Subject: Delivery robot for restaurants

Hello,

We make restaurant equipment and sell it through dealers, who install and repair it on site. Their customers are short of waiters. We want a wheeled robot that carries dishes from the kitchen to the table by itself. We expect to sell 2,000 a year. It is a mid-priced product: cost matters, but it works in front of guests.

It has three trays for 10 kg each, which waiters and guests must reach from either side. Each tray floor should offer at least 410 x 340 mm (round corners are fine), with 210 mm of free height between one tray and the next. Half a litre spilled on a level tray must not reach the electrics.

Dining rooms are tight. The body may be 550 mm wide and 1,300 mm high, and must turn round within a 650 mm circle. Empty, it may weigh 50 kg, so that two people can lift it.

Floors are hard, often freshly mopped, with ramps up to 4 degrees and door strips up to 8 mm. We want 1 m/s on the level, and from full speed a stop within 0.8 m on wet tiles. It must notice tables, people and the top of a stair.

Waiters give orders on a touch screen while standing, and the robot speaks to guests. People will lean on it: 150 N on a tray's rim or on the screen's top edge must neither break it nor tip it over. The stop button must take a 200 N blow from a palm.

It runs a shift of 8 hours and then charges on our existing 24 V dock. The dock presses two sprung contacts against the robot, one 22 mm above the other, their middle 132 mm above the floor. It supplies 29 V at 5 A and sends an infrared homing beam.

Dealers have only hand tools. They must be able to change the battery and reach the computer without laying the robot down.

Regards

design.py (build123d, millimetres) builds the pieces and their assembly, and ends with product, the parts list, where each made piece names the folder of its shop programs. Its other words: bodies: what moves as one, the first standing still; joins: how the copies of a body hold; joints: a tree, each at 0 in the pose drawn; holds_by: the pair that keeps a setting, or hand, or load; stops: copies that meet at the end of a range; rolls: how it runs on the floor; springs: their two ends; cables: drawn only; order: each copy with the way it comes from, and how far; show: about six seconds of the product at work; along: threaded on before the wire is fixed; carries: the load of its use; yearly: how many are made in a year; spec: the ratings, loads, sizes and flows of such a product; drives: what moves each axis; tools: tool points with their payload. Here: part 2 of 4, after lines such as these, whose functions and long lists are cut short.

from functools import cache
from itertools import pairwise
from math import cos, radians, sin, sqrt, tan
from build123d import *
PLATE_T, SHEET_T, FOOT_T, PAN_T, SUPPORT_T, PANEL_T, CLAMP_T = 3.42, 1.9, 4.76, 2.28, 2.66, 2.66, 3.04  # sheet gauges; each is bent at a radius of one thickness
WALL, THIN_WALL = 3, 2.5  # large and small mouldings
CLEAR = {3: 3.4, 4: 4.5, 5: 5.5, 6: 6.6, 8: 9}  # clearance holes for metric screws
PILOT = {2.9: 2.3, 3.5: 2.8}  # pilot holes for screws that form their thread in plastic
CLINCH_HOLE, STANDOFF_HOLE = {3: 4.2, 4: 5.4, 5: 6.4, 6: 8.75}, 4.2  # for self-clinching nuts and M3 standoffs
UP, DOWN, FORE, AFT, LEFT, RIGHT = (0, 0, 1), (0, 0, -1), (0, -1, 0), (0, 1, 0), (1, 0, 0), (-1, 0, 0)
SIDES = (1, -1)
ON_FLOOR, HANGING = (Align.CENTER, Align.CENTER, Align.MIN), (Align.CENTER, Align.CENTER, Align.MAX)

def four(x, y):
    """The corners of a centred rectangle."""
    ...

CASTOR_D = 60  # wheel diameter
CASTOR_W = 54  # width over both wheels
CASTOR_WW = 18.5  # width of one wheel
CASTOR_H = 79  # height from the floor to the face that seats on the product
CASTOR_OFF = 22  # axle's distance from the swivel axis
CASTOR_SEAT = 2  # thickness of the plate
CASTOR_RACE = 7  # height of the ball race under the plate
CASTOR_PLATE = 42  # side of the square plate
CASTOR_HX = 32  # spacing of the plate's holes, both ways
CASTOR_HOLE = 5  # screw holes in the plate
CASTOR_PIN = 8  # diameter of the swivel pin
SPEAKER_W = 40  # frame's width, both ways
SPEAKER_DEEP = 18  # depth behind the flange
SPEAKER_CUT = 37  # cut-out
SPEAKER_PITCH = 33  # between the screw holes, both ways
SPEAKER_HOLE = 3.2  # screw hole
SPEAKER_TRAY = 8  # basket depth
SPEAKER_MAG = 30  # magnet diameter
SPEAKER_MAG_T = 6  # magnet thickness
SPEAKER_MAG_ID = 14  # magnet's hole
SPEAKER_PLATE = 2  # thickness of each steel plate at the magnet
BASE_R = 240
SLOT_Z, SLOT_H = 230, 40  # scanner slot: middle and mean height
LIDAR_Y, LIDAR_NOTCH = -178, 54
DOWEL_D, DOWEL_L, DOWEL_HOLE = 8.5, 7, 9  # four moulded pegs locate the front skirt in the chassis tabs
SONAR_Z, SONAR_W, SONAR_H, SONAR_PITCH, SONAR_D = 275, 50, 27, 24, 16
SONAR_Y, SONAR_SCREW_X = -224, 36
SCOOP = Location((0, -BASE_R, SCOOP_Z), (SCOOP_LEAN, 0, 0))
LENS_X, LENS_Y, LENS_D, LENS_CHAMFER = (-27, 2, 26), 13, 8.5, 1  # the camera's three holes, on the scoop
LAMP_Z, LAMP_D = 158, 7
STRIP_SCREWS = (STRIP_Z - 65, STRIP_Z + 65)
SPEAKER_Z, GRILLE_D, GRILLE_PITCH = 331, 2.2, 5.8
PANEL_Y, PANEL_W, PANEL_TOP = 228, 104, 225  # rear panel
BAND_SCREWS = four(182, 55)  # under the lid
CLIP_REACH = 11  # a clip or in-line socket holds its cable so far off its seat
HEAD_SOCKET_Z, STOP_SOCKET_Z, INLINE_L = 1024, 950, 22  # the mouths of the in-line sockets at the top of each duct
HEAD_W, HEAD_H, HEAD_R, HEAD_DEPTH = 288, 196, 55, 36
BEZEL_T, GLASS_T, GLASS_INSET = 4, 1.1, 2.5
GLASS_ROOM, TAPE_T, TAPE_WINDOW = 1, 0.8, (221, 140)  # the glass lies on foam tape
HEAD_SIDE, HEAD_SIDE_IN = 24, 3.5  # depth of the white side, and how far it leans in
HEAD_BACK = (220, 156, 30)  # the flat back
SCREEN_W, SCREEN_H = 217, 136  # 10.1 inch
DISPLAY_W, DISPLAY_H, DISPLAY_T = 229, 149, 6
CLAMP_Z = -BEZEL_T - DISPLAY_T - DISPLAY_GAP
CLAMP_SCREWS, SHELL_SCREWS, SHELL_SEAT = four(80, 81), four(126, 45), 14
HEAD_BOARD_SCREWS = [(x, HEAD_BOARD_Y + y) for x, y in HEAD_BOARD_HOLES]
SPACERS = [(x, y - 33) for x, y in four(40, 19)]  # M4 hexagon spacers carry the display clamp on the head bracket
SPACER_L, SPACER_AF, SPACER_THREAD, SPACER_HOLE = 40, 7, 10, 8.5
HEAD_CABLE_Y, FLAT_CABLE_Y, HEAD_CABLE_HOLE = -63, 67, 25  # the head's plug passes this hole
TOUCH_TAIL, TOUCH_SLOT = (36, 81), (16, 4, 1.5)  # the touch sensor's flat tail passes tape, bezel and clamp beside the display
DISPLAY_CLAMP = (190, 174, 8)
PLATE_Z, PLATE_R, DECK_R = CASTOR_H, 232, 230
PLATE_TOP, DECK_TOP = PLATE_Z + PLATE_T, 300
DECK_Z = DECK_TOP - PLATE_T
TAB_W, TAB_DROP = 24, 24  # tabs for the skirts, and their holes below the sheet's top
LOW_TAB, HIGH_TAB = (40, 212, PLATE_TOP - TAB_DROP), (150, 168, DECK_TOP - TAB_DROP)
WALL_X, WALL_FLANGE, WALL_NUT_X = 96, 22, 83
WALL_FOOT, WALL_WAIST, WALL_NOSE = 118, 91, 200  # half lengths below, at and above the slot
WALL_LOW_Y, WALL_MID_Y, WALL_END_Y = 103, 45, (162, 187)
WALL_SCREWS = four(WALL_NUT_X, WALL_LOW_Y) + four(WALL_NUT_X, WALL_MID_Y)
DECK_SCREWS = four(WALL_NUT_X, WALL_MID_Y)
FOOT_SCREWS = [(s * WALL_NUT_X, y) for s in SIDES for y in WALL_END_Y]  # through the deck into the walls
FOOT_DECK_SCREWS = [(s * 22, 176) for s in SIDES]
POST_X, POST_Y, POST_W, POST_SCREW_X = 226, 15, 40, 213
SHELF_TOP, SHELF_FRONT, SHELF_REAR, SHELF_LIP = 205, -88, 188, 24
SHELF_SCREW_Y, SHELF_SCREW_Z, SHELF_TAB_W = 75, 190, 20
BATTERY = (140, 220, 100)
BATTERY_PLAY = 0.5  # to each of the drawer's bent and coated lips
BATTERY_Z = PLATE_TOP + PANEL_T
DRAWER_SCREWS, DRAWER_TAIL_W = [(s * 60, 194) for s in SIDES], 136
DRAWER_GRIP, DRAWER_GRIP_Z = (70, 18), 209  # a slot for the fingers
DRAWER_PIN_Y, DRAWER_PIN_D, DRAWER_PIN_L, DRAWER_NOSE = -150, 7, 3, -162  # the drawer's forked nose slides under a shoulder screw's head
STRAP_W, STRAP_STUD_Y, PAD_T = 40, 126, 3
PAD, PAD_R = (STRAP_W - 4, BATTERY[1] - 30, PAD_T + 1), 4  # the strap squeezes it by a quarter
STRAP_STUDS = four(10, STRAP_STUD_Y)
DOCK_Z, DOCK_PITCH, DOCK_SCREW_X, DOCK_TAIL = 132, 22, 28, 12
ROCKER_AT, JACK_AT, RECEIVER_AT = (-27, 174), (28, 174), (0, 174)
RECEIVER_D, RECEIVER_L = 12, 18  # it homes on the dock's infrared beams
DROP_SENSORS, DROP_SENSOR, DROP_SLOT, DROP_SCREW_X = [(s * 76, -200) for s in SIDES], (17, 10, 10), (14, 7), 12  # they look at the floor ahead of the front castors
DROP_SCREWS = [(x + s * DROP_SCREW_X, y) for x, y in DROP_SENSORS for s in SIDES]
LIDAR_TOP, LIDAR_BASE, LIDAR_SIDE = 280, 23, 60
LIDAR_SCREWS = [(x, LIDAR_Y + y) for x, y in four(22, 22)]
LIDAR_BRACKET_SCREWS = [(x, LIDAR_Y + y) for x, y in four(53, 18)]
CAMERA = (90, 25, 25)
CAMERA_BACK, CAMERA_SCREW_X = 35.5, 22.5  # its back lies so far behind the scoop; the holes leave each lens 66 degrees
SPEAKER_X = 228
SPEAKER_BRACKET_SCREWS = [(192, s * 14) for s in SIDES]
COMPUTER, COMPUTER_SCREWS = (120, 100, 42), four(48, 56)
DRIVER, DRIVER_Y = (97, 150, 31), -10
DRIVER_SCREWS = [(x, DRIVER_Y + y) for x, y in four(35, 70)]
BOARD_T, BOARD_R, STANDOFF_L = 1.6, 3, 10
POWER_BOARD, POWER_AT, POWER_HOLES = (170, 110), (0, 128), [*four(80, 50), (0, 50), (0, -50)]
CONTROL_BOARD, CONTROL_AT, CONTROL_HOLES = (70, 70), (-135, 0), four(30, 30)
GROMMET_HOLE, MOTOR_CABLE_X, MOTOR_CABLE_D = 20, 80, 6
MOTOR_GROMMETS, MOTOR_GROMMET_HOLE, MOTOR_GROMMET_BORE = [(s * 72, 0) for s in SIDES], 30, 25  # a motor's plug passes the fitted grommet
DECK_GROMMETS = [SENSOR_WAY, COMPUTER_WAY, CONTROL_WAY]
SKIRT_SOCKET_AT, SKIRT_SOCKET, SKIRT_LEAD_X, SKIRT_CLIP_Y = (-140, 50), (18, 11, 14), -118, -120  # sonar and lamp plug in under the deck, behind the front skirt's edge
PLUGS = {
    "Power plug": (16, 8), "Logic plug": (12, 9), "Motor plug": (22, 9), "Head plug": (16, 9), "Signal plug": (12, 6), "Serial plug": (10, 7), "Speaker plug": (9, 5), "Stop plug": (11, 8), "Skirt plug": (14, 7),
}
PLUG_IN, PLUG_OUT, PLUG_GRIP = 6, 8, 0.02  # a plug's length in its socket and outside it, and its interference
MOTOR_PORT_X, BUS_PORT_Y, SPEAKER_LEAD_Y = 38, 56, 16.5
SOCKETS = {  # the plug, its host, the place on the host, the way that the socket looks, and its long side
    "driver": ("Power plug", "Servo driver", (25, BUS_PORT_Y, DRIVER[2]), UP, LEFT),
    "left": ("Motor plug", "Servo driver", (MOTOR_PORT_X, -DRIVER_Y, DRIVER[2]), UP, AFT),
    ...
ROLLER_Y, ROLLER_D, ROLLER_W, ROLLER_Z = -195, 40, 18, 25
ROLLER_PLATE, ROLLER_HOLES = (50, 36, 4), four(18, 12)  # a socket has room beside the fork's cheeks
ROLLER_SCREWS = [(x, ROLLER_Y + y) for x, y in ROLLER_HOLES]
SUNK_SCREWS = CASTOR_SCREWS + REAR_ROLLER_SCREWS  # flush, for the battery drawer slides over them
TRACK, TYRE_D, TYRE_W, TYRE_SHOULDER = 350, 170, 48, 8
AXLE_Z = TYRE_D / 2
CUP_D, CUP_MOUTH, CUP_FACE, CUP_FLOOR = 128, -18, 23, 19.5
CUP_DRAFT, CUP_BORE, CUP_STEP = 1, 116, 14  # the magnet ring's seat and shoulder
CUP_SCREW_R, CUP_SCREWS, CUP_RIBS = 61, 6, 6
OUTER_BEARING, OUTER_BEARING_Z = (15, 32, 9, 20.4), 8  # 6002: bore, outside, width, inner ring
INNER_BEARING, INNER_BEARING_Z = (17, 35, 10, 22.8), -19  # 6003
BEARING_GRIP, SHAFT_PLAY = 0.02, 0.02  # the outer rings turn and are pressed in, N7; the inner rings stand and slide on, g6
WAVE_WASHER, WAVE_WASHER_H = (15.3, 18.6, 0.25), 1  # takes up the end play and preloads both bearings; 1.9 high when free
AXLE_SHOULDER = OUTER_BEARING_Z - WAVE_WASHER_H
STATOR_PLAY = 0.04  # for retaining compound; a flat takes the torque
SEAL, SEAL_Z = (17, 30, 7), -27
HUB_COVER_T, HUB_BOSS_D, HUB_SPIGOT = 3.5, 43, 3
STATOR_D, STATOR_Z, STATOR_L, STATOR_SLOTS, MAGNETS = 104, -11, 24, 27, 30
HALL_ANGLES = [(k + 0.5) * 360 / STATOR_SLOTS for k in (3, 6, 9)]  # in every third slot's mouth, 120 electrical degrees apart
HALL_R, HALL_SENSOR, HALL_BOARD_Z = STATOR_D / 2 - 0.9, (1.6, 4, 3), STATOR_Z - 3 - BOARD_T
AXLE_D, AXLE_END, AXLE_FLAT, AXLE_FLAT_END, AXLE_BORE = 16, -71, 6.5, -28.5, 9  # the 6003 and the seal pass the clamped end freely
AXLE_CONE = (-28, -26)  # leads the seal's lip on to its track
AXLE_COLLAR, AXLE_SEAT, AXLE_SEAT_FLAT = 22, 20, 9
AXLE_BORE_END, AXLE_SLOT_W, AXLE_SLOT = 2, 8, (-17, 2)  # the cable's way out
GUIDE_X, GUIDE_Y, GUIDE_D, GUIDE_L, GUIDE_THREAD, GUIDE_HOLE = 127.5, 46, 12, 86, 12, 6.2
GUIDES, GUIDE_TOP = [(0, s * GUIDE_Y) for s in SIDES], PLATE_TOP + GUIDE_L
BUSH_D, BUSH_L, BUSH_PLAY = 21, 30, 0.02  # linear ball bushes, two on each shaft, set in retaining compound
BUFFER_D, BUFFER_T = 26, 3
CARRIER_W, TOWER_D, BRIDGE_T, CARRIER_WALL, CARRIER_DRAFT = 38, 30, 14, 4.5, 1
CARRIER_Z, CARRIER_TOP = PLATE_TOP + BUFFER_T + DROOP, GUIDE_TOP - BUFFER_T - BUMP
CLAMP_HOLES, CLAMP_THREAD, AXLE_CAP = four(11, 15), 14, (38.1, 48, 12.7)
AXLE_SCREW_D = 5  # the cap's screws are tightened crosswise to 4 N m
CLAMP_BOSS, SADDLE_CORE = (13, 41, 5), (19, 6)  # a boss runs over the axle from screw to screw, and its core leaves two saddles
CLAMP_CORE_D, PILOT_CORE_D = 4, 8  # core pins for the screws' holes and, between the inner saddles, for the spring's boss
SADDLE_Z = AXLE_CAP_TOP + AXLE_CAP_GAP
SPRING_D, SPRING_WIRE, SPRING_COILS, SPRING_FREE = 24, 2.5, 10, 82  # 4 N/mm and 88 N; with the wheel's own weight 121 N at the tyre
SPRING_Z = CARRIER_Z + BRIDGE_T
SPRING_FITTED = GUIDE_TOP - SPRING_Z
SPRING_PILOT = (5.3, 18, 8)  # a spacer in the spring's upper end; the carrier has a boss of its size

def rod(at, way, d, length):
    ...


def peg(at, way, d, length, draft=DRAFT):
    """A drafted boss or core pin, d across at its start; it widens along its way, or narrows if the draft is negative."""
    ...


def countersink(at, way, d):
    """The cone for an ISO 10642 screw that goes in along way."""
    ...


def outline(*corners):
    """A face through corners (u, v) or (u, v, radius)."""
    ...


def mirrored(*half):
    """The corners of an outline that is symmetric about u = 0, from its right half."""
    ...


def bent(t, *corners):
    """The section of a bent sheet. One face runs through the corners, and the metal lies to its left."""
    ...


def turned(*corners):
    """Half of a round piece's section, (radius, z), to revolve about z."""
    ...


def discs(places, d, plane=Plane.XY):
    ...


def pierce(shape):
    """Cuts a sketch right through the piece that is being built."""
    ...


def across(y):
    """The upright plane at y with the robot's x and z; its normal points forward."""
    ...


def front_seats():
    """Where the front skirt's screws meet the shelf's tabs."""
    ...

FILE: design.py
def head_body(inset=0):
    w, h, r = HEAD_BACK
    rows = [(-BEZEL_T, HEAD_W, HEAD_H, HEAD_R, 1), (-HEAD_SIDE + inset * 0.6, HEAD_W - 2 * HEAD_SIDE_IN, HEAD_H - 2 * HEAD_SIDE_IN, HEAD_R - HEAD_SIDE_IN, 1), (inset - HEAD_DEPTH, w, h, r, 0.3)]
    with BuildPart() as body:
        for z, width, height, radius, share in rows:
            with BuildSketch(Plane.XY.offset(z)):
                RectangleRounded(width - 2 * inset * share, height - 2 * inset * share, radius - inset * share)
        loft(ruled=True)
    return body.part


def shell_wells():
    """Screw wells"""
    return [peg((x, y, -SHELL_SEAT - 2), DOWN, 7, 30) for x, y in SHELL_SCREWS]


def make_head_shell():
    with BuildPart() as shell:
        for x, y in SHELL_SCREWS:
            add(peg((x, y, -SHELL_SEAT), DOWN, 10.5, 30))
        add(head_body(1), mode=Mode.INTERSECT)
        with BuildPart():
            add(head_body())
            add(head_body(THIN_WALL), mode=Mode.SUBTRACT)
        add(shell_wells(), mode=Mode.SUBTRACT)
        pierce(discs(SHELL_SCREWS, 3.2))
        pierce(discs(SPACERS, SPACER_HOLE + 0.5))
        with BuildSketch(Plane.XY.offset(-HEAD_DEPTH)):
            with Locations((0, HEAD_CABLE_Y + 2)):
                SlotOverall(HEAD_CABLE_HOLE + 1, 20, rotation=90)
        extrude(amount=THIN_WALL, mode=Mode.SUBTRACT)
    return shell.part


def head_outline(inset, z):
    with BuildSketch(Plane.XY.offset(z)) as shape:
        RectangleRounded(HEAD_W - 2 * inset, HEAD_H - 2 * inset, HEAD_R - inset)
    return shape.sketch


def make_head_bezel():
    with BuildPart() as bezel:
        extrude(head_outline(0, -BEZEL_T), BEZEL_T, taper=1.5)
        fillet(bezel.edges().group_by(Axis.Z)[-1], 0.8)
        extrude(head_outline(GLASS_INSET - GLASS_ROOM, -GLASS_T - TAPE_T), BEZEL_T, mode=Mode.SUBTRACT)
        extrude(head_outline(THIN_WALL + 0.7, -BEZEL_T), -2.5)  # locates the shell
        extrude(head_outline(THIN_WALL + 2.2, -BEZEL_T), -2.5, mode=Mode.SUBTRACT)
        for places, depth in ((CLAMP_SCREWS, -CLAMP_Z), (SHELL_SCREWS, SHELL_SEAT)):
            for x, y in places:
                add(peg((x, y, -depth), UP, 6, depth - BEZEL_T))
                add(peg((x, y, -depth), UP, PILOT[2.9], depth - BEZEL_T + 0.4, -0.5), mode=Mode.SUBTRACT)
        with BuildSketch(Plane.XY.offset(-BEZEL_T)):  # stops round the display
            with Locations(*four(DISPLAY_W / 2 + 1, 50)):
                Rectangle(1.6, 16)
            with Locations(*four(50, DISPLAY_H / 2 + 1)):
                Rectangle(16, 1.6)
        extrude(amount=-2.5)
        with BuildSketch():
            RectangleRounded(SCREEN_W, SCREEN_H, 2)
            with Locations(TOUCH_TAIL):
                RectangleRounded(*TOUCH_SLOT)
        extrude(amount=-BEZEL_T, mode=Mode.SUBTRACT)
    return bezel.part


def make_glass_tape():
    with BuildPart() as tape:
        with BuildSketch():
            add(head_outline(GLASS_INSET, 0))
            RectangleRounded(*TAPE_WINDOW, PAD_R, mode=Mode.SUBTRACT)
            with Locations(TOUCH_TAIL):
                RectangleRounded(*TOUCH_SLOT, mode=Mode.SUBTRACT)
        extrude(amount=TAPE_T)
    return tape.part


def make_display_clamp():
    """The head's backbone: it stands on the spacers, holds the display in the bezel and carries the interface board"""
    with BuildPart() as clamp:
        with BuildSketch():
            RectangleRounded(*DISPLAY_CLAMP)
            with Locations((TOUCH_TAIL[0], DISPLAY_CLAMP[1] / 2)):  # way for the touch sensor's tail
                RectangleRounded(TOUCH_SLOT[0], 20, 3, mode=Mode.SUBTRACT)
            with Locations((0, FLAT_CABLE_Y)):  # way for the display's flat cable
                RectangleRounded(50, 10, 4, mode=Mode.SUBTRACT)
        extrude(amount=CLAMP_T)
        pierce(discs(CLAMP_SCREWS, 3.2))
        pierce(discs(HEAD_BOARD_SCREWS, STANDOFF_HOLE))
        for x, y in SPACERS:
            add([rod((x, y, 0), UP, CLEAR[4], CLAMP_T), countersink((x, y, CLAMP_T), DOWN, 4)], mode=Mode.SUBTRACT)
    return clamp.part


# ---- Chassis, all of it


def skirt_tabs(top, tab, outer_gap):
    """Notches the disc that is being built, and bends four tabs down for the skirts."""
    x, y, z = tab
    root = y - 2 * PLATE_T - 3
    for s in SIDES:
        for end in SIDES:
            pierce(outline(*[(s * u, end * v, *r) for u, v, *r in ((x - TAB_W / 2 - 4, root, 1.5), (x + TAB_W / 2 + outer_gap, root, 1.5), (x + TAB_W / 2 + outer_gap, BASE_R), (x - TAB_W / 2 - 4, BASE_R))]))
            corners = [(end * y, z - 8), (end * y, top), (end * (root - 1), top)][::end]
            extrude(Plane.YZ.offset(s * x) * bent(PLATE_T, *corners), TAB_W / 2, both=True)
        for end, d in ((-1, DOWEL_HOLE), (1, CLINCH_HOLE[4])):
            add(rod((s * x, end * y, z), (0, -end, 0), d, PLATE_T), mode=Mode.SUBTRACT)


def make_bottom_plate():
    inner, outer, reach = TRACK / 2 - TYRE_W / 2 - 5, TRACK / 2 + TYRE_W / 2 + 4, TYRE_D / 2 + 4
    with BuildPart() as plate:
        with BuildSketch(Plane.XY.offset(PLATE_Z)):
            Circle(PLATE_R)
            for s in SIDES:  # openings for wheel, axle clamp and motor cable
                half = [(outer, reach, 6), (inner, reach, 6), (inner, 30, 4), (WALL_X + 4, 30, 4), (WALL_X + 4, 12, 3), (MOTOR_CABLE_X - 2, 12, 4)]
                add(outline(*[(s * x, y, r) for x, y, r in half], *[(s * x, -y, r) for x, y, r in reversed(half)]), mode=Mode.SUBTRACT)
            with GridLocations(0, 100, 1, 2):
                RectangleRounded(90, 70, 15, mode=Mode.SUBTRACT)
            with Locations(*DROP_SENSORS):
                RectangleRounded(*DROP_SLOT, 2, mode=Mode.SUBTRACT)
        extrude(amount=PLATE_T)
        skirt_tabs(PLATE_TOP, LOW_TAB, 4)
        pierce(discs(SUNK_SCREWS + ROLLER_SCREWS + [(s * POST_SCREW_X, POST_Y) for s in SIDES], CLEAR[4]))
        add([countersink((x, y, PLATE_TOP), DOWN, 4) for x, y in SUNK_SCREWS], mode=Mode.SUBTRACT)
        pierce(discs(WALL_SCREWS, CLEAR[6]))
        pierce(discs(four(GUIDE_X, GUIDE_Y), GUIDE_HOLE))  # close holes, 92 apart, set each wheel's direction
        pierce(discs(DRAWER_SCREWS, CLINCH_HOLE[5]))
        pierce(discs([(0, DRAWER_PIN_Y)], 5))
        pierce(discs(DROP_SCREWS, 3))
    return plate.part


def both_feet(places):
    return [(end * x, end * y) for end in SIDES for x, y in places]


def at_board(at, places):
    return [(at[0] + x, at[1] + y) for x, y in places]


def make_deck():
    with BuildPart() as deck:
        with BuildSketch(Plane.XY.offset(DECK_Z)):
            Circle(DECK_R)
            with Locations((135, 0)):
                RectangleRounded(56, 100, 15, mode=Mode.SUBTRACT)
            RectangleRounded(90, 70, 15, mode=Mode.SUBTRACT)
            with Locations(SKIRT_SOCKET_AT):
                Rectangle(SKIRT_SOCKET[0] + 0.3, SKIRT_SOCKET[1] + 0.3, mode=Mode.SUBTRACT)
        extrude(amount=PLATE_T)
        skirt_tabs(DECK_TOP, HIGH_TAB, 40)
        pierce(discs(DECK_SCREWS + both_feet(FOOT_SCREWS), CLEAR[6]))
        pierce(discs(both_feet(FOOT_DECK_SCREWS), CLINCH_HOLE[6]))
        pierce(discs(BAND_SCREWS, CLINCH_HOLE[4]))
        pierce(discs(LIDAR_BRACKET_SCREWS + COMPUTER_SCREWS + both_feet(SPEAKER_BRACKET_SCREWS), 3))
        pierce(discs([(s * POST_SCREW_X, POST_Y) for s in SIDES], CLEAR[4]))
        pierce(discs(at_board(CONTROL_AT, CONTROL_HOLES), STANDOFF_HOLE))
        pierce(discs(DECK_GROMMETS, GROMMET_HOLE))
    return deck.part


def wall_nuts():
    """The clinch nuts of a wall: (y, z of the flange's inner face, the way that the nut stands)."""
    low = [(s * y, PLATE_TOP + SHEET_T, UP) for s in SIDES for y in (WALL_MID_Y, WALL_LOW_Y)]
    return low + [(s * y, DECK_Z - SHEET_T, DOWN) for s in SIDES for y in (WALL_MID_Y, *WALL_END_Y)]


def make_side_wall():
    toe, low, high = WALL_X - WALL_FLANGE, SLOT_Z - 28, SLOT_Z + 28
    with BuildPart() as wall:
        extrude(Plane.XZ * bent(SHEET_T, (toe, PLATE_TOP), (WALL_X, PLATE_TOP), (WALL_X, DECK_Z), (toe, DECK_Z)), WALL_NOSE, both=True)
        for s in SIDES:  # clear of the scanner slot
            notch = ((WALL_FOOT, 0), (WALL_FOOT, low, 5), (WALL_WAIST, low, 8), (WALL_WAIST, high, 8), (WALL_NOSE + 5, high), (WALL_NOSE + 5, 0))
            pierce(Plane.YZ * outline(*[(s * y, *rest) for y, *rest in notch]))
        pierce(Plane.YZ * outline(*mirrored((22, 0), (22, 128, 10))))  # the motor cable's loop
        pierce(Plane.YZ * outline(*mirrored((50, 218, 12), (50, 268, 12))))
        pierce(discs([(s * SHELF_SCREW_Y, SHELF_SCREW_Z) for s in SIDES], CLEAR[5], Plane.YZ))
        for y, z, way in wall_nuts():
            add(rod((WALL_NUT_X, y, z), -Vector(way), CLINCH_HOLE[6], SHEET_T), mode=Mode.SUBTRACT)
    return wall.part


def make_side_post():
    toe = POST_SCREW_X - 8
    with BuildPart() as post:
        extrude(Plane.XZ * bent(SHEET_T, (toe, PLATE_TOP), (POST_X, PLATE_TOP), (POST_X, DECK_Z), (toe, DECK_Z)), POST_W / 2, both=True)
        pierce(discs([(POST_SCREW_X, 0)], CLINCH_HOLE[4]))
        pierce(discs([(0, z) for z in STRIP_SCREWS], 3.9, Plane.YZ))
    return post.part


def make_shelf():
    x, z = WALL_X - SHEET_T, SHELF_TOP - SHELF_LIP
    with BuildPart() as shelf:
        extrude(across(SHELF_REAR) * bent(PAN_T, (x, z), (x, SHELF_TOP), (-x, SHELF_TOP), (-x, z)), SHELF_REAR - SHELF_FRONT)
        for u, v, w in front_seats():  # tabs for the front skirt
            extrude(Plane.YZ.offset(u) * bent(PAN_T, (v, w + 10), (v, SHELF_TOP - PAN_T), (SHELF_FRONT + 1, SHELF_TOP - PAN_T)), SHELF_TAB_W / 2, both=True)
            add(rod((u, v, w), AFT, CLINCH_HOLE[4], PAN_T), mode=Mode.SUBTRACT)
        pierce(discs([(s * SHELF_SCREW_Y, SHELF_SCREW_Z) for s in SIDES], CLINCH_HOLE[5], Plane.YZ))
        pierce(discs(DRIVER_SCREWS, CLINCH_HOLE[4]))
        pierce(discs(at_board(POWER_AT, POWER_HOLES), STANDOFF_HOLE))
        pierce(discs(MOTOR_GROMMETS, MOTOR_GROMMET_HOLE))
    return shelf.part


def make_battery_cradle():
    """A drawer: with two screws out and its leads unplugged, it slides to the rear with pack and strap. Its upright end is the rear panel."""
    x, lip, side, tail = BATTERY[0] / 2 + BATTERY_PLAY + PANEL_T, PLATE_TOP + 30, BATTERY[1] / 2 - 5, DRAWER_SCREWS[0][1] + 12
    tongue, fork = STRAP_W / 2 + 5, DRAWER_PIN_D / 2 + 0.2
    with BuildPart() as drawer:
        extrude(Plane.XZ * bent(PANEL_T, (-x, lip), (-x, PLATE_TOP), (x, PLATE_TOP), (x, lip)), side, both=True)
        extrude(Plane.YZ * bent(PANEL_T, (tail, PLATE_TOP), (PANEL_Y, PLATE_TOP), (PANEL_Y, PANEL_TOP)), PANEL_W / 2, both=True)
        with BuildSketch(Plane.XY.offset(PLATE_TOP)):
            add(outline(*mirrored((x - 2 * PANEL_T - 1, side), (x - 2 * PANEL_T - 1, side + 10), (DRAWER_TAIL_W / 2, side + 30), (DRAWER_TAIL_W / 2, tail, 5))))
            add(outline(*mirrored((fork, DRAWER_PIN_Y + fork, 3), (fork, DRAWER_PIN_Y - 4), (fork + 4, DRAWER_NOSE), (tongue, DRAWER_NOSE, 5), (tongue, -side))))
        extrude(amount=PANEL_T)
        pierce(discs(STRAP_STUDS, 5))
        pierce(discs(DRAWER_SCREWS, CLEAR[5]))
        with BuildSketch(across(PANEL_Y)):
            with Locations(ROCKER_AT):
                Rectangle(19.2, 12.9)  # snap-in rocker switch
            with Locations((0, DOCK_Z)):
                RectangleRounded(24, 34, 3)
            with Locations((0, DRAWER_GRIP_Z)):
                SlotOverall(*DRAWER_GRIP)
            add([discs([JACK_AT], 8.2), discs([RECEIVER_AT], RECEIVER_D + 0.3), discs([(s * DOCK_SCREW_X, DOCK_Z) for s in SIDES], CLEAR[4])])
        extrude(amount=PANEL_T, mode=Mode.SUBTRACT)
    return drawer.part


def make_battery_strap():
    toe, leg, top = STRAP_STUD_Y + 9, BATTERY[1] / 2 + 0.3, BATTERY_Z + BATTERY[2] + PAD_T
    with BuildPart() as strap:
        extrude(Plane.YZ * bent(SHEET_T, (-toe, BATTERY_Z), (-leg, BATTERY_Z), (-leg, top), (leg, top), (leg, BATTERY_Z), (toe, BATTERY_Z)), STRAP_W / 2, both=True)
        pierce(discs(STRAP_STUDS, CLEAR[5]))
    return strap.part


def make_battery_pad():
    with BuildPart() as pad:
        with BuildSketch():
            RectangleRounded(*PAD[:2], PAD_R)
        extrude(amount=PAD[2])
    return pad.part


def make_lidar_bracket():
    toe, leg, z = LIDAR_BRACKET_SCREWS[0][0] + 8, LIDAR_SIDE / 2 + 8, DECK_Z - SHEET_T
    with BuildPart() as bracket:
        extrude(across(LIDAR_Y) * bent(SHEET_T, (-toe, z), (-leg, z), (-leg, LIDAR_TOP), (leg, LIDAR_TOP), (leg, z), (toe, z)), LIDAR_SIDE / 2 - 2, both=True)
        pierce(discs(LIDAR_SCREWS, CLEAR[3]))
        pierce(discs(LIDAR_BRACKET_SCREWS, CLEAR[3]))
    return bracket.part


def camera_place():
    """The middle of the camera's back."""
    return SCOOP * Pos(0, LENS_Y, -CAMERA_BACK)


def make_camera_bracket():
    top, knee = ((camera_place() * Pos(0, v, 0)).position for v in (14, -22))
    foot = ROLLER_PLATE[0] / 2
    with BuildPart() as bracket:
        extrude(Plane.YZ * bent(SHEET_T, (top.Y, top.Z), (knee.Y, knee.Z), (knee.Y, PLATE_TOP), (ROLLER_Y + 22, PLATE_TOP)), 30, both=True)
        for s in SIDES:  # a narrow foot, between the plate's tabs
            pierce(Plane.XZ * outline((s * foot, 0), (s * foot, PLATE_TOP + 20, 4), (s * 40, PLATE_TOP + 37), (s * 40, 0)))
        extrude(discs(ROLLER_SCREWS, CLINCH_HOLE[4], Plane.XY.offset(PLATE_TOP)), SHEET_T, mode=Mode.SUBTRACT)
        extrude(discs([(s * CAMERA_SCREW_X, 0) for s in SIDES], CLEAR[3], Plane(camera_place())), -SHEET_T, mode=Mode.SUBTRACT)
    return bracket.part


def speaker_screws():
    return four(SPEAKER_PITCH / 2, SPEAKER_PITCH / 2)


def make_speaker_bracket():
    with BuildPart() as bracket:
        extrude(Plane.XZ * bent(SHEET_T, (SPEAKER_BRACKET_SCREWS[0][0] - 8, DECK_TOP), (SPEAKER_X, DECK_TOP), (SPEAKER_X, SPEAKER_Z + 23)), 24, both=True)
        pierce(discs([(0, SPEAKER_Z)], SPEAKER_CUT, Plane.YZ))
        pierce(discs(at_board((0, SPEAKER_Z), speaker_screws()), CLINCH_HOLE[3], Plane.YZ))
        pierce(discs(SPEAKER_BRACKET_SCREWS, CLEAR[3]))
        pierce(discs([(POST_SCREW_X, s * POST_Y) for s in SIDES], 9))  # clears the post's screw
    return bracket.part


def circuit_board(size, holes):
    with BuildPart() as board:
        with BuildSketch():
            RectangleRounded(*size, BOARD_R)
            add(discs(holes, 3.2), mode=Mode.SUBTRACT)
        extrude(amount=BOARD_T)
    return board.part


def make_power_board():
    return circuit_board(POWER_BOARD, POWER_HOLES)


def make_controller_board():
    return circuit_board(CONTROL_BOARD, CONTROL_HOLES)


# ---- Suspension, all of it


def solid_of(profile):
    with BuildPart() as part:
        revolve(turned((0, profile[0][1]), *profile, (0, profile[-1][1])), Axis.Z)
    return part.part


def carrier_casting():
    """Two towers for the bushes, a hollow bridge for the spring, and under it four saddles that aim the axle and bear the cap's squeeze."""
    r, half, roof, (_, pilot_d, pilot_l) = AXLE_D / 2, (CARRIER_TOP - CARRIER_Z) / 2, SPRING_Z - CARRIER_WALL, SPRING_PILOT
    with BuildPart() as carrier:
        for length, radius, height in ((2 * GUIDE_Y - 12, 5, BRIDGE_T), (AXLE_CAP[1] + 4, 2, SADDLE_Z - CARRIER_Z)):
            with BuildSketch(Plane.XY.offset(CARRIER_Z)):
                RectangleRounded(CARRIER_W, length, radius)
            extrude(amount=height, taper=CARRIER_DRAFT)
        with BuildSketch(Plane.XY.offset(SADDLE_Z)):
            RectangleRounded(CARRIER_W - 2 * CARRIER_WALL + 1, 2 * GUIDE_Y - 19, 2)
            add(discs(GUIDES, TOWER_D), mode=Mode.SUBTRACT)
            with GridLocations(2 * CLAMP_HOLES[0][0], 0, 2, 1):
                RectangleRounded(*CLAMP_BOSS, mode=Mode.SUBTRACT)
                SlotOverall(*SADDLE_CORE, rotation=90)
        extrude(amount=roof - SADDLE_Z, taper=CARRIER_DRAFT, mode=Mode.SUBTRACT)
        add([peg((x, y, CARRIER_Z), UP, TOWER_D, 2 * half, -CARRIER_DRAFT) for x, y in GUIDES])
        add(peg((0, 0, SPRING_Z), UP, pilot_d, pilot_l, -3))
        add(peg((0, 0, roof), UP, PILOT_CORE_D, pilot_l + 1, -3), mode=Mode.SUBTRACT)
        add([peg((x, y, z), way, BUSH_D - 1, half, -CARRIER_DRAFT) for x, y in GUIDES for z, way in ((CARRIER_Z, UP), (CARRIER_TOP, DOWN))], mode=Mode.SUBTRACT)
        add([peg((x, y, z), way, CLAMP_CORE_D, (SPRING_Z - SADDLE_Z) / 2, -CARRIER_DRAFT) for x, y in CLAMP_HOLES for z, way in ((SADDLE_Z, UP), (SPRING_Z, DOWN))], mode=Mode.SUBTRACT)
        with BuildSketch(Plane.YZ):
            with BuildLine():
                RadiusArc((-r, AXLE_Z), (r, AXLE_Z), r)
                Polyline((r, AXLE_Z), (r + 1, SADDLE_Z - 1), (-r - 1, SADDLE_Z - 1), (-r, AXLE_Z))
            make_face()
        extrude(amount=CARRIER_W, both=True, mode=Mode.SUBTRACT)
    return carrier.part


def make_wheel_carrier():
    with BuildPart() as carrier:
        add(carrier_casting())
        pierce(discs(GUIDES, BUSH_D))  # H7, reamed
        add([peg((x, y, z + s * 0.5), (0, 0, -s), BUSH_D, 0.5, 45) for x, y in GUIDES for z, s in ((CARRIER_Z, 1), (CARRIER_TOP, -1))], mode=Mode.SUBTRACT)
        add([rod((x, y, SADDLE_Z), UP, AXLE_SCREW_D, CLAMP_THREAD + 2) for x, y in CLAMP_HOLES], mode=Mode.SUBTRACT)
    return carrier.part


def make_axle_cap():
    with BuildPart() as cap:
        Box(*AXLE_CAP, align=HANGING)
        pierce(discs(CLAMP_HOLES, CLEAR[AXLE_SCREW_D]))
    return cap.part


def make_guide_bracket():
    """Ties the shafts' upper ends to the side wall, and seats the spring."""
    half, tip = SHELF_SCREW_Y + 10, GUIDE_X + BUFFER_D / 2 + 2
    with BuildPart() as bracket:
        extrude(Plane.XZ * bent(PLATE_T, (WALL_X, SHELF_SCREW_Z + 9), (WALL_X, GUIDE_TOP), (tip, GUIDE_TOP)), half, both=True)
        for s in SIDES:
            pierce(outline((WALL_X + 12, s * half), (tip, s * (GUIDE_Y + BUFFER_D / 2)), (tip, s * half)))
        pierce(discs([(GUIDE_X, y) for _, y in GUIDES], 7))  # room for the shafts to find their line
        pierce(discs([(GUIDE_X, 0)], CLINCH_HOLE[5]))
        pierce(discs([(s * SHELF_SCREW_Y, SHELF_SCREW_Z) for s in SIDES], CLEAR[5], Plane.YZ))
    return bracket.part


def make_spring():
    return sleeve(SPRING_D - 2 * SPRING_WIRE, SPRING_D, SPRING_FITTED)


def make_guide_shaft():
    r = GUIDE_D / 2
    with BuildPart() as shaft:
        add(solid_of([(r - 0.5, GUIDE_L), (r, GUIDE_L - 0.5), (r, 0.5), (r - 0.5, 0)]))
        add([rod((0, 0, 0), UP, 6, GUIDE_THREAD), rod((0, 0, GUIDE_L), DOWN, 6, GUIDE_THREAD)], mode=Mode.SUBTRACT)
    return shaft.part


def make_linear_bush():
    with BuildPart() as bush:
        add(sleeve(GUIDE_D + 0.04, BUSH_D - BUSH_PLAY, BUSH_L))
        chamfer(bush.edges().filter_by(GeomType.CIRCLE).group_by(SortBy.RADIUS)[-1], 0.4)
    return bush.part


# ---- Hub motor


def axle_profile():
    """From the outer end inward: seats for the 6002, the stator, then the 6003 and the seal, and the clamped end."""
    small, tip, collar = (OUTER_BEARING[0] - SHAFT_PLAY) / 2, OUTER_BEARING_Z + OUTER_BEARING[2] + 0.5, INNER_BEARING_Z + INNER_BEARING[2]
    seat, large, r = (AXLE_SEAT - STATOR_PLAY) / 2, (INNER_BEARING[0] - SHAFT_PLAY) / 2, AXLE_D / 2
    outer = [(small - 0.5, tip), (small, tip - 0.5), (small, AXLE_SHOULDER), (seat - 0.5, AXLE_SHOULDER), (seat, AXLE_SHOULDER - 0.5), (seat, 0), (AXLE_COLLAR / 2, 0)]
    return [*outer, (AXLE_COLLAR / 2, collar), (large, collar), (large, AXLE_CONE[1]), (r, AXLE_CONE[0]), (r, AXLE_END + 1), (r - 0.5, AXLE_END)]


def make_axle():
    with BuildPart() as axle:
        add(solid_of(axle_profile()))
        revolve(turned((0, AXLE_END), (AXLE_BORE / 2, AXLE_END), (AXLE_BORE / 2, AXLE_BORE_END), (0, AXLE_BORE_END + AXLE_BORE / 2 / tan(radians(70)))), Axis.Z, mode=Mode.SUBTRACT)
        for height, z0, z1 in ((AXLE_FLAT, AXLE_END, AXLE_FLAT_END), (AXLE_SEAT_FLAT, 0, AXLE_SHOULDER)):  # flats for the cap and for the stator
            pierce(Plane.XZ * outline((height, z0), (20, z0), (20, z1), (height, z1)))
        with BuildSketch(Plane.YZ):
            with Locations((0, sum(AXLE_SLOT) / 2)):
                SlotOverall(AXLE_SLOT[1] - AXLE_SLOT[0], AXLE_SLOT_W, rotation=90)
        extrude(amount=20, mode=Mode.SUBTRACT)
    return axle.part


def cup_radius(z):
    return CUP_D / 2 - (z - CUP_MOUTH) * tan(radians(CUP_DRAFT))


def cup_screws():
    return [(CUP_SCREW_R * cos(radians(a)), CUP_SCREW_R * sin(radians(a))) for a in range(0, 360, 360 // CUP_SCREWS)]

def cup_casting(stock=0.0):
    """The cup before it is bored: stock lies on the mouth and in both seats."""
    seat, shoulder, mouth, lean = OUTER_BEARING[1] / 2, OUTER_BEARING_Z + OUTER_BEARING[2], CUP_MOUTH - stock, tan(radians(1.5))
    bore, boss = CUP_BORE / 2 - 0.3, seat + 4
    with BuildPart() as cup:
        outside = [(0, CUP_FACE - 1), (50, CUP_FACE - 1), (51, CUP_FACE), (cup_radius(CUP_FACE), CUP_FACE, 2), (cup_radius(mouth), mouth)]
        drum = [(bore, mouth), (bore - lean * (CUP_FLOOR - mouth), CUP_FLOOR, 1.5), (boss + 0.6, CUP_FLOOR, 1.5)]
        pocket = [(boss, OUTER_BEARING_Z, 0.8), (seat - 0.3, OUTER_BEARING_Z), (seat - 0.8, shoulder - 0.4), (seat - 2.5, shoulder - 0.4), (seat - 2.7, CUP_FLOOR - 0.5, 1), (0, CUP_FLOOR - 0.5)]
        revolve(turned(*outside, *drum, *pocket), Axis.Z)
        for k in range(CUP_RIBS):
            with BuildPart():
                side = Plane.XZ.rotated((0, 0, k * 360 / CUP_RIBS))
                extrude(side * outline((boss - 1, OUTER_BEARING_Z + 3), (29, CUP_STEP + 1), (33, CUP_FLOOR - 1.8), (bore - 0.5, CUP_FLOOR - 1.8), (bore - 0.5, CUP_FLOOR + 1), (boss - 1, CUP_FLOOR + 1)), 3, both=True)
                end = Plane.YZ.rotated((0, 0, k * 360 / CUP_RIBS))
                extrude(end * outline(*mirrored((1, OUTER_BEARING_Z), (1.7, CUP_FLOOR + 2))), CUP_D, mode=Mode.INTERSECT)
    return cup.part


def cup_seats():
    """The bored profiles, each from its mouth inward: the magnet ring's seat, and the 6002's, 32 N7."""
    ring, seat = CUP_BORE / 2, (OUTER_BEARING[1] - BEARING_GRIP) / 2
    return [(ring + 0.5, CUP_MOUTH), (ring, CUP_MOUTH + 0.5), (ring, CUP_STEP), (ring - 2, CUP_STEP)], [(seat + 0.5, OUTER_BEARING_Z), (seat, OUTER_BEARING_Z + 0.5), (seat, OUTER_BEARING_Z + OUTER_BEARING[2]), (seat - 3, OUTER_BEARING_Z + OUTER_BEARING[2])]


def make_hub_cup():
    with BuildPart() as cup:
        add(cup_casting())
        ring, bearing = cup_seats()
        revolve(turned(*ring, (ring[-1][0], CUP_MOUTH)), Axis.Z, mode=Mode.SUBTRACT)
        add(solid_of(bearing), mode=Mode.SUBTRACT)
        for x, y in cup_screws():
            add(rod((x, y, CUP_MOUTH), UP, 3, 9), mode=Mode.SUBTRACT)
    return cup.part


def cover_faces():
    """The turned profiles: the rim with its spigot, the encoder ring's seat, and the bore for the 6003 (35 N7) and the seal."""
    spigot, boss, seat, lip = CUP_BORE / 2 - 0.02, HUB_BOSS_D / 2, (INNER_BEARING[1] - BEARING_GRIP) / 2, SEAL[1] / 2
    top, crest = INNER_BEARING_Z + INNER_BEARING[2], CUP_MOUTH + HUB_SPIGOT
    rim = [(spigot - 0.5, crest), (spigot, crest - 0.5), (spigot, CUP_MOUTH), (CUP_D / 2 + 2, CUP_MOUTH)]
    ring = [(boss - 0.5, top), (boss, top - 0.5), (boss, top - 5), (boss + 2, top - 5)]
    bore = [(seat + 0.5, top), (seat, top - 0.5), (seat, INNER_BEARING_Z), (lip, INNER_BEARING_Z), (lip, SEAL_Z - 1)]
    return rim, ring, bore


def cover_casting(stock=0.0):
    """The cover before it is turned: stock lies on the flange's inner face, where the die parts."""
    (spigot, crest), (boss, top), (seat, _) = cover_faces()[0][1], cover_faces()[1][1], cover_faces()[2][1]
    crest, top, back, lip = crest + 0.5, top + 0.5, CUP_MOUTH - HUB_COVER_T, SEAL[1] / 2
    with BuildPart() as cover:
        outside = [(lip - 0.7, INNER_BEARING_Z), (lip - 0.3, SEAL_Z), (lip + 3.5, SEAL_Z, 0.8), (lip + 4.5, back, 1.5), (CUP_D / 2 + 0.8, back), (CUP_D / 2 + 1 + stock / 17, CUP_MOUTH + stock)]
        inside = [(spigot + 0.5, CUP_MOUTH + stock, 0.6), (spigot + 0.3, crest), (spigot - 2.5, crest), (spigot - 3, CUP_MOUTH - 0.5, 1), (boss + 1.2, CUP_MOUTH - 0.5, 1.5), (boss + 0.3, top)]
        revolve(turned(*outside, *inside, (seat - 0.3, top), (seat - 0.8, INNER_BEARING_Z + 0.4, 0.6), (lip - 0.7, INNER_BEARING_Z + 0.4)), Axis.Z)
    return cover.part


def make_hub_cover():
    rim, ring, bore = cover_faces()
    with BuildPart() as cover:
        add(cover_casting())
        for profile in (rim, ring):
            revolve(turned(*profile, (profile[-1][0], profile[0][1])), Axis.Z, mode=Mode.SUBTRACT)
        add(solid_of(bore), mode=Mode.SUBTRACT)
        pierce(discs(cup_screws(), CLEAR[3]))
    return cover.part


def make_tyre():
    half, r = TYRE_W / 2, TYRE_D / 2
    with BuildPart() as tyre:
        seat = [(cup_radius(CUP_MOUTH) + 0.05, CUP_MOUTH + 0.2), (cup_radius(CUP_FACE - 2) + 0.05, CUP_FACE - 2)]  # bonded to the cup
        revolve(turned(*seat, (CUP_D / 2 + 1.5, half, 1), (r, half, TYRE_SHOULDER), (r, -half, TYRE_SHOULDER), (CUP_D / 2 + 2.5, -half, 1), (CUP_D / 2 + 1.5, CUP_MOUTH + 0.2)), Axis.Z)
    return tyre.part


# ---- Bought parts of the hub motor


def sleeve(bore, d, length, z=0):
    with BuildPart() as part:
        revolve(turned((bore / 2, z), (d / 2, z), (d / 2, z + length), (bore / 2, z + length)), Axis.Z)
    return part.part


def bearing_rings(bore, d, width, ring):
    return sleeve(bore, ring, width), sleeve(ring + 0.2, d, width)


def make_wave_washer():
    bore, d, t = WAVE_WASHER
    wave = (WAVE_WASHER_H - t) / 2
    rims = [Edge.make_spline([(r * cos(radians(a)), r * sin(radians(a)), wave + wave * cos(radians(3 * a))) for a in range(0, 360, 10)], periodic=True) for r in (bore / 2, d / 2)]
    with BuildPart() as washer:
        extrude(Face.make_surface_from_curves(*rims), t, dir=UP)
    return washer.part


def hall_places(z):
    return [Rot(0, 0, angle) * Pos(HALL_R, 0, z) for angle in HALL_ANGLES]


def make_stator():
    with BuildPart() as stator:
        with BuildSketch(Plane.XY.offset(STATOR_Z)):
            Circle(STATOR_D / 2)
            Circle(STATOR_D / 2 - 2, mode=Mode.SUBTRACT)
            with PolarLocations(STATOR_D / 2, STATOR_SLOTS, 180 / STATOR_SLOTS):
                Rectangle(6, 2, mode=Mode.SUBTRACT)
            Circle(36)
            with PolarLocations(43, STATOR_SLOTS):
                Rectangle(16, 4)
            Circle(32, mode=Mode.SUBTRACT)
        extrude(amount=STATOR_L)
        with Locations(*hall_places(STATOR_Z)):  # notches for the Hall sensors
            Box(HALL_SENSOR[0] + 1, HALL_SENSOR[1] + 0.2, HALL_SENSOR[2] + 1, align=ON_FLOOR, mode=Mode.SUBTRACT)
        with BuildSketch():  # hub, with a flat in its bore
            Circle(32.5)
            with BuildSketch(mode=Mode.SUBTRACT):
                Circle(AXLE_SEAT / 2)
                split(bisect_by=Plane.YZ.offset(AXLE_SEAT_FLAT), keep=Keep.BOTTOM)
        extrude(amount=AXLE_SHOULDER - 0.5)
    return stator.part


def make_windings():
    with BuildPart() as coils:
        with BuildSketch(Plane.YZ.offset(37)):
            with Locations((0, STATOR_Z + STATOR_L / 2)):
                RectangleRounded(8.2, STATOR_L + 6, 3)
                Rectangle(4, STATOR_L, mode=Mode.SUBTRACT)
        coil = extrude(amount=12, mode=Mode.PRIVATE)
        with PolarLocations(0, STATOR_SLOTS):
            add(coil)
        add(sleeve(80, 86, 1.5, STATOR_Z - 4))  # the leads that link the coils
    return coils.part


def make_hall_board():
    """An arc on the ends of the coils; its three sensors stand in the slots' mouths, 0.7 from the magnets."""
    ends = [(80 * cos(radians(a)), 80 * sin(radians(a))) for a in (HALL_ANGLES[0] - 6, HALL_ANGLES[1], HALL_ANGLES[2] + 6)]
    with BuildPart() as board:
        add(sleeve(STATOR_D - 16, STATOR_D, BOARD_T, HALL_BOARD_Z))
        extrude(outline((0, 0), *ends), HALL_BOARD_Z, mode=Mode.INTERSECT)
        with Locations(*hall_places(STATOR_Z + 0.5)):
            Box(*HALL_SENSOR, align=ON_FLOOR)
            Box(0.5, 3, STATOR_Z + 0.5 - HALL_BOARD_Z, align=HANGING)  # legs
    return board.part


def make_encoder_board():
    with BuildPart() as board:
        add(sleeve(AXLE_COLLAR + 1, 63, BOARD_T, -BOARD_T))
        with Locations((-28, 0, -BOARD_T)):  # the encoder's reader
            Box(5, 12, 12, align=HANGING)
    return board.part


def make_magnet_ring():
    with BuildPart() as ring:
        with BuildSketch(Plane.XY.offset(CUP_STEP)):
            Circle(CUP_BORE / 2 - 0.03)
            Circle(STATOR_D / 2 + 3, mode=Mode.SUBTRACT)
            with PolarLocations(STATOR_D / 2 + 2.1, MAGNETS):
                Rectangle(3, 10)
        extrude(amount=-STATOR_L - 2)
    return ring.part


def make_shaft_seal():
    r, out, w = (SEAL[0] - SHAFT_PLAY) / 2, SEAL[1] / 2, SEAL[2]
    with BuildPart() as seal:
        revolve(turned((out - 0.5, 0), (out, 0.7), (out, w), (out - 1.7, w), (out - 1.7, 2), (r + 2.2, 2), (r + 2.5, w - 0.4), (r + 1.6, w - 0.4), (r, w - 2), (r + 1.4, 2), (r + 1.5, 0)), Axis.Z)
    return seal.part


def make_cable_seal():
    """Shuts the axle's bore round the cable, squeezed by a sixth, and takes the cable's pull."""
    r, bore = AXLE_BORE / 2 + 0.3, MOTOR_CABLE_D / 2
    with BuildPart() as seal:
        revolve(turned((bore, -1.5), (6, -1.5), (6, 0), (r, 0), (r, 7), (r - 0.8, 8), (bore, 8)), Axis.Z)
    return seal.part


# ---- Bought castors


def make_castor_mount():
    with BuildPart() as mount:
        Box(CASTOR_PLATE, CASTOR_PLATE, CASTOR_SEAT, align=HANGING)
        fillet(mount.edges().filter_by(Axis.Z), 4)
        with GridLocations(CASTOR_HX, CASTOR_HX, 2, 2):
            Cylinder(CASTOR_HOLE / 2, 3 * CASTOR_SEAT, mode=Mode.SUBTRACT)
        Cylinder(CASTOR_PLATE * 0.36, CASTOR_SEAT + CASTOR_RACE, align=HANGING)  # ball race
        Cylinder(CASTOR_PIN / 2, CASTOR_SEAT + CASTOR_RACE + CASTOR_D * 0.45, align=HANGING)
    return mount.part


def make_castor_hood():
    axle = CASTOR_D / 2 - CASTOR_H
    gap = CASTOR_W - 2 * CASTOR_WW
    with BuildPart() as hood:
        with BuildSketch(Plane.XZ):
            with Locations((CASTOR_OFF, axle)):
                Circle(CASTOR_D / 2 + 3)
                Rectangle(3 * CASTOR_D, 3 * CASTOR_D, rotation=35, align=(Align.CENTER, Align.MAX), mode=Mode.SUBTRACT)
        extrude(amount=CASTOR_W / 2 - 0.5, both=True)
        fillet(hood.edges().filter_by(GeomType.CIRCLE), 1.5)
        with Locations((0, 0, -CASTOR_SEAT - CASTOR_RACE - 0.2)):  # the boss that turns on the pin
            Cylinder(gap / 2 + 1.5, CASTOR_D * 0.5, align=(Align.CENTER, Align.CENTER, Align.MAX))
        with Locations(Location((CASTOR_OFF, 0, axle), (90, 0, 0))):
            Cylinder(CASTOR_D * 0.3, gap)
        for s in (-1, 1):  # room for the wheels
            with Locations(Location((CASTOR_OFF, s * (CASTOR_W + gap) / 4, axle), (90, 0, 0))):
                Cylinder(CASTOR_D / 2 + 1, CASTOR_WW, mode=Mode.SUBTRACT)
        with Locations(Location((CASTOR_OFF, 0, axle), (90, 0, 0))):
            Cylinder(3, CASTOR_W - 8)  # steel axle
        Cylinder(CASTOR_PIN / 2 + 0.1, 2 * (CASTOR_SEAT + CASTOR_RACE + CASTOR_D * 0.45 + 0.2), mode=Mode.SUBTRACT)
    return hood.part


def castor_helper(side):
    with BuildPart() as wheel:
        with Locations(Location((CASTOR_OFF, side * (CASTOR_W - CASTOR_WW + 0.3) / 2, CASTOR_D / 2 - CASTOR_H), (90, 0, 0))):
            Cylinder(CASTOR_D / 2, CASTOR_WW - 0.3)
            fillet(wheel.edges().filter_by(GeomType.CIRCLE), 2.5)
        with Locations(Location((CASTOR_OFF, side * CASTOR_W / 2, CASTOR_D / 2 - CASTOR_H), (90, 0, 0))):
            Cylinder(CASTOR_D * 0.36, 3, mode=Mode.SUBTRACT)  # the disc lies in from the tread
        with Locations(Location((CASTOR_OFF, side * (CASTOR_W / 2 - 1.5), CASTOR_D / 2 - CASTOR_H), (90, 0, 0))):
            Cylinder(CASTOR_D * 0.12, 3)  # hub, level with the tread
        with Locations(Location((CASTOR_OFF, 0, CASTOR_D / 2 - CASTOR_H), (90, 0, 0))):
            Cylinder(3.1, CASTOR_W - 7.8, mode=Mode.SUBTRACT)
    return wheel.part


def make_castor_left_wheel():
    return castor_helper(1)


def make_castor_right_wheel():
    return castor_helper(-1)


def make_roller_fork():
    drop, half = ROLLER_Z - PLATE_Z, ROLLER_W / 2 + 0.3
    with BuildPart() as fork:
        with BuildSketch():
            RectangleRounded(*ROLLER_PLATE)
            add(discs(ROLLER_HOLES, CLEAR[4]), mode=Mode.SUBTRACT)
        extrude(amount=-CASTOR_SEAT)
        for s in SIDES:
            extrude(Plane.YZ.offset(s * half) * outline(*mirrored((15, -1), (7, drop - 7, 6))), s * 2, dir=LEFT)
        add(rod((-half, 0, drop), LEFT, 6, 2 * half))
    return fork.part


def make_roller():
    with BuildPart() as roller:
        revolve(turned((3.1, -ROLLER_W / 2), (ROLLER_D / 2, -ROLLER_W / 2, 3), (ROLLER_D / 2, ROLLER_W / 2, 3), (3.1, ROLLER_W / 2)), Axis.Z)
    return roller.part


# ---- Bought electrics


def block(size, radius, z=0):
    with BuildPart() as part:
        with BuildSketch(Plane.XY.offset(z)):
            RectangleRounded(size[0], size[1], radius)
        extrude(amount=size[2])
    return part.part


def make_battery():
    with BuildPart() as battery:
        Box(*BATTERY, align=ON_FLOOR)
        fillet(battery.edges(), 5)
    return battery.part


def make_lidar_base():
    with BuildPart() as base:
        add(block((LIDAR_SIDE, LIDAR_SIDE, -LIDAR_BASE), 6))
        add(rod((0, 0, -LIDAR_BASE), DOWN, 10, 12))
        for x, y in LIDAR_SCREWS:
            add(rod((x, y - LIDAR_Y, 0), DOWN, 3, 6), mode=Mode.SUBTRACT)
    return base.part


def make_lidar_rotor():
    top, bottom = -LIDAR_BASE - 0.2, SLOT_Z - SLOT_H / 2 - 2 - LIDAR_TOP
    with BuildPart() as rotor:
        revolve(turned((5.05, top), (25.5, top), (23, bottom, 3), (0, bottom), (0, top - 12), (5.05, top - 12)), Axis.Z)
        add(sleeve(45.6, 52, 0.8, bottom + 5), mode=Mode.SUBTRACT)  # seam of the end cap
        for s in SIDES:  # sender and receiver
            add(rod((s * 8, -20, SLOT_Z - LIDAR_TOP), FORE, 11, 10), mode=Mode.SUBTRACT)
    return rotor.part


def make_depth_camera():
    with BuildPart() as camera:
        add(block(CAMERA, 8))
        for x in LENS_X:
            add(peg((x, 0, CAMERA[2]), UP, LENS_D - 1, 6))
        for s in SIDES:
            add(rod((s * CAMERA_SCREW_X, 0, 0), UP, 3, 6), mode=Mode.SUBTRACT)
    return camera.part


def make_sonar():
    with BuildPart() as sonar:
        add(block((84, 22, -BOARD_T), 3))
        pierce(discs([(s * SONAR_SCREW_X, 0) for s in SIDES], 3.2))
        extrude(discs([(s * SONAR_PITCH / 2, 0) for s in SIDES], SONAR_D), BASE_R + SONAR_Y - 1)
    return sonar.part


def make_drop_sensor():
    with BuildPart() as sensor:
        add(block(DROP_SENSOR, 1))
        add(block((2 * DROP_SCREW_X + 7, 7, 1.5), 3))
        extrude(discs([(s * 3.5, 0) for s in SIDES], 5), -2)  # sender and receiver
        pierce(discs([(s * DROP_SCREW_X, 0) for s in SIDES], 3.2))
    return sensor.part


def make_dock_receiver():
    r = RECEIVER_D / 2
    return solid_of([(3, 6), (r + 0.5, 4), (r + 1.5, 2), (r + 1.5, 0), (r, 0), (r, 0.5 - RECEIVER_L), (r - 0.5, -RECEIVER_L)])


def make_lamp():
    return solid_of([(2.5, 0), (LAMP_D / 2, -0.4), (LAMP_D / 2, -WALL - 0.1), (5, -WALL - 0.1), (5, -11)])


def plug(kind, less=0):
    """Two cut corners key it."""
    u, v = ((size - less) / 2 for size in PLUGS[kind])
    with BuildPart() as part:
        extrude(Plane.XY.offset(-PLUG_IN) * outline(*mirrored((u, -v), (u, v - 2), (u - 2, v))), PLUG_IN + PLUG_OUT)
        chamfer(part.edges().group_by(Axis.Z)[0], 0.5)
    return part.part


def socket(name):
    """A socket's place on its host."""
    _, _, place, way, long_side = SOCKETS[name]
    return Plane(place, x_dir=long_side, z_dir=way).location


def sockets_in(host):
    return [socket(name) * plug(kind, PLUG_GRIP) for name, (kind, on, *_) in SOCKETS.items() if on == host]


def inline_socket(host, kind):
    """Its mouth looks up, and its foot is stuck on toward +y."""
    width, depth = PLUGS[kind]
    with BuildPart() as body:
        add(block((width + 4, depth + 4, -INLINE_L), 2))
        with Locations((0, 0, -PLUG_IN)):
            Box(width + 4, CLIP_REACH, INLINE_L - PLUG_IN, align=(Align.CENTER, Align.MIN, Align.MAX))
        add(sockets_in(host), mode=Mode.SUBTRACT)
    return body.part


def make_skirt_socket():
    """Snaps into the deck from above; its mouth looks down."""
    width, depth, length = SKIRT_SOCKET
    with BuildPart() as body:
        add(block((width + 4, depth + 4, 2), 1))
        Box(width, depth, length, align=HANGING)
        extrude(Plane.XZ * outline(*mirrored((width / 2 + 0.7, -PLATE_T - 0.1), (width / 2, -PLATE_T - 3.5))), 2.5, both=True)  # barbs
        add(sockets_in("Skirt socket"), mode=Mode.SUBTRACT)
    return body.part


def make_computer():
    w, length, h = COMPUTER
    with BuildPart() as computer:
        add(block(COMPUTER, 4))
        add(block((w - 10, length + 24, 2), 4))
        with Locations((0, 0, h)):
            with GridLocations(8, 0, 13, 1):  # cooling fins
                Box(4, length, 4, align=HANGING, mode=Mode.SUBTRACT)
        pierce(discs(COMPUTER_SCREWS, CLEAR[3]))
        add(sockets_in("Computer"), mode=Mode.SUBTRACT)
    return computer.part


def make_servo_driver():
    w, length, h = DRIVER
    with BuildPart() as driver:
        add(block((w, length, 3), 3))
        add(block((w, length - 22, h - 8), 2))
        with Locations(*[(s * MOTOR_PORT_X, -DRIVER_Y) for s in SIDES]):  # motor and encoder sockets
            Box(12, 44, h, align=ON_FLOOR)
        with Locations((0, BUS_PORT_Y)):  # supply and bus sockets
            Box(76, 12, h, align=ON_FLOOR)
        add(sockets_in("Servo driver"), mode=Mode.SUBTRACT)
        pierce(discs([(x, y - DRIVER_Y) for x, y in DRIVER_SCREWS], CLEAR[4]))
    return driver.part


def make_speaker_frame():
    a, b = SPEAKER_CUT / 2 - 1.5, min(SPEAKER_MAG / 2 + 3, SPEAKER_CUT / 2 - 2)
    with BuildPart() as frame:
        with BuildSketch(Plane.XZ):  # 0.8 mm sheet, pressed to a bowl
            with BuildLine():
                Polyline((0, -SPEAKER_TRAY), (b, -SPEAKER_TRAY), (a + 0.9, 0), (a + 0.9, 0.8), (a, 0.8), (b - 0.9, -SPEAKER_TRAY + 0.8), (0, -SPEAKER_TRAY + 0.8), close=True)
            make_face()
        revolve(axis=Axis.Z)
        with PolarLocations((a + b) / 2, 4):
            with Locations((0, 0, -SPEAKER_TRAY * 0.48)):
                Box(12, SPEAKER_CUT * 0.42, SPEAKER_TRAY * 0.5, mode=Mode.SUBTRACT)  # windows behind the cone
        with BuildSketch():
            with BuildSketch(mode=Mode.PRIVATE) as rounds:
                Circle(SPEAKER_W / 2)
                with GridLocations(SPEAKER_PITCH, SPEAKER_PITCH, 2, 2):
                    Circle(SPEAKER_HOLE)
            make_hull(rounds.sketch.edges())
            Circle(a, mode=Mode.SUBTRACT)
            with GridLocations(SPEAKER_PITCH, SPEAKER_PITCH, 2, 2):
                Circle(SPEAKER_HOLE / 2, mode=Mode.SUBTRACT)
        extrude(amount=0.8)
        with Locations((0, 0, -SPEAKER_TRAY), (0, 0, -SPEAKER_TRAY - SPEAKER_PLATE - SPEAKER_MAG_T)):
            Cylinder(SPEAKER_MAG / 2 - 1, SPEAKER_PLATE, align=(Align.CENTER, Align.CENTER, Align.MAX))
        with Locations((0, 0, -SPEAKER_TRAY)):
            Cylinder(SPEAKER_MAG_ID / 2 - 2, SPEAKER_DEEP - SPEAKER_TRAY, align=(Align.CENTER, Align.CENTER, Align.MAX))  # the pole
    return frame.part


def make_speaker_magnet():
    with BuildPart() as magnet:
        with Locations((0, 0, -SPEAKER_TRAY - SPEAKER_PLATE)):
            Cylinder(SPEAKER_MAG / 2, SPEAKER_MAG_T, align=(Align.CENTER, Align.CENTER, Align.MAX))
            Cylinder(SPEAKER_MAG_ID / 2, SPEAKER_MAG_T, align=(Align.CENTER, Align.CENTER, Align.MAX), mode=Mode.SUBTRACT)
        chamfer(magnet.edges().filter_by(GeomType.CIRCLE), 0.5)
    return magnet.part


def make_speaker_cone():
    a, c, low, roll = SPEAKER_CUT / 2 - 1.5, SPEAKER_MAG_ID / 2 - 1.4, -SPEAKER_TRAY + 2.5, 0.08 * SPEAKER_W
    with BuildPart() as cone:
        with BuildSketch(Plane.XZ):  # edge, half-round roll, cone and dust cap: one curve drawn twice, 0.4 mm apart
            with BuildLine():
                for z in (0.8, 1.2):
                    Line((a + 1.5, z), (a - 0.5, z))
                    ThreePointArc((a - 0.5, z), (a - 0.5 - roll / 2, z + 0.35 * roll), (a - 0.5 - roll, z))
                    Line((a - 0.5 - roll, z), (c, low + z))
                    ThreePointArc((c, low + z), (c / 2, low + z + 0.26 * c), (0, low + z + 0.35 * c))
                Line((a + 1.5, 0.8), (a + 1.5, 1.2))
                Line((0, low + 0.35 * c + 0.8), (0, low + 0.35 * c + 1.2))
            make_face()
        revolve(axis=Axis.Z)
        with BuildSketch(Plane.XY.offset(0.8)):  # the card ring that holds the edge down
            Circle(SPEAKER_W / 2 - 0.5)
            Circle(a + 0.5, mode=Mode.SUBTRACT)
            with GridLocations(SPEAKER_PITCH, SPEAKER_PITCH, 2, 2):
                Circle(SPEAKER_HOLE, mode=Mode.SUBTRACT)
        extrude(amount=1.2)
    return cone.part


def make_speaker_terminals():
    inner = SPEAKER_MAG / 2 - 0.9
    long = min(SPEAKER_CUT / 2 - 0.8, SPEAKER_MAG / 2 + 8) - inner  # so that the tags pass the cut-out
    with BuildPart() as terminals:
        with Locations((0, -inner, -SPEAKER_TRAY)):
            Box(10, 2.8, 1, align=(Align.CENTER, Align.MAX, Align.MAX))  # fibre board under the bowl's floor
        with Locations((-3, -inner, -SPEAKER_TRAY - 1), (3, -inner, -SPEAKER_TRAY - 1)):
            Box(2.4, long, 0.5, align=(Align.CENTER, Align.MAX, Align.MAX))
    return terminals.part


def make_dock_block():
    with BuildPart() as dock:
        add(block((72, 44, 8), 5))
        add(block((22, 32, -8), 3))
        for s in SIDES:
            add(rod((s * DOCK_SCREW_X, 0, 0), UP, 4, 7), mode=Mode.SUBTRACT)
            add(Pos(0, s * DOCK_PITCH / 2) * make_dock_contact(), mode=Mode.SUBTRACT)
    return dock.part


def make_dock_contact():
    with BuildPart() as contact:
        add(block((60, 10, 2.8), 4, 7.2))
        fillet(contact.edges().group_by(Axis.Z)[-1], 1)
        add(rod((0, 0, 8), DOWN, 5, 8 + DOCK_TAIL))  # its terminal
    return contact.part


def make_rocker_switch():
    with BuildPart() as switch:
        Box(21, 15, 2, align=ON_FLOOR)
        Box(19, 12.7, 11, align=HANGING)
        extrude(Plane.XZ * outline((-8.3, 2), (8.3, 2), (8.3, 5), (-8.3, 2.5)), 5, both=True)
        with GridLocations(7, 0, 2, 1):
            Box(0.8, 4.8, 17, align=HANGING)
    return switch.part


def make_charge_socket():
    with BuildPart() as socket:
        revolve(turned((0, -13), (3.25, -13), (3.25, -8), (4, -8), (4, 0), (5, 0), (5, 2), (2.8, 2), (2.8, -7), (1, -7), (1, 0), (0, 0)), Axis.Z)
    return socket.part
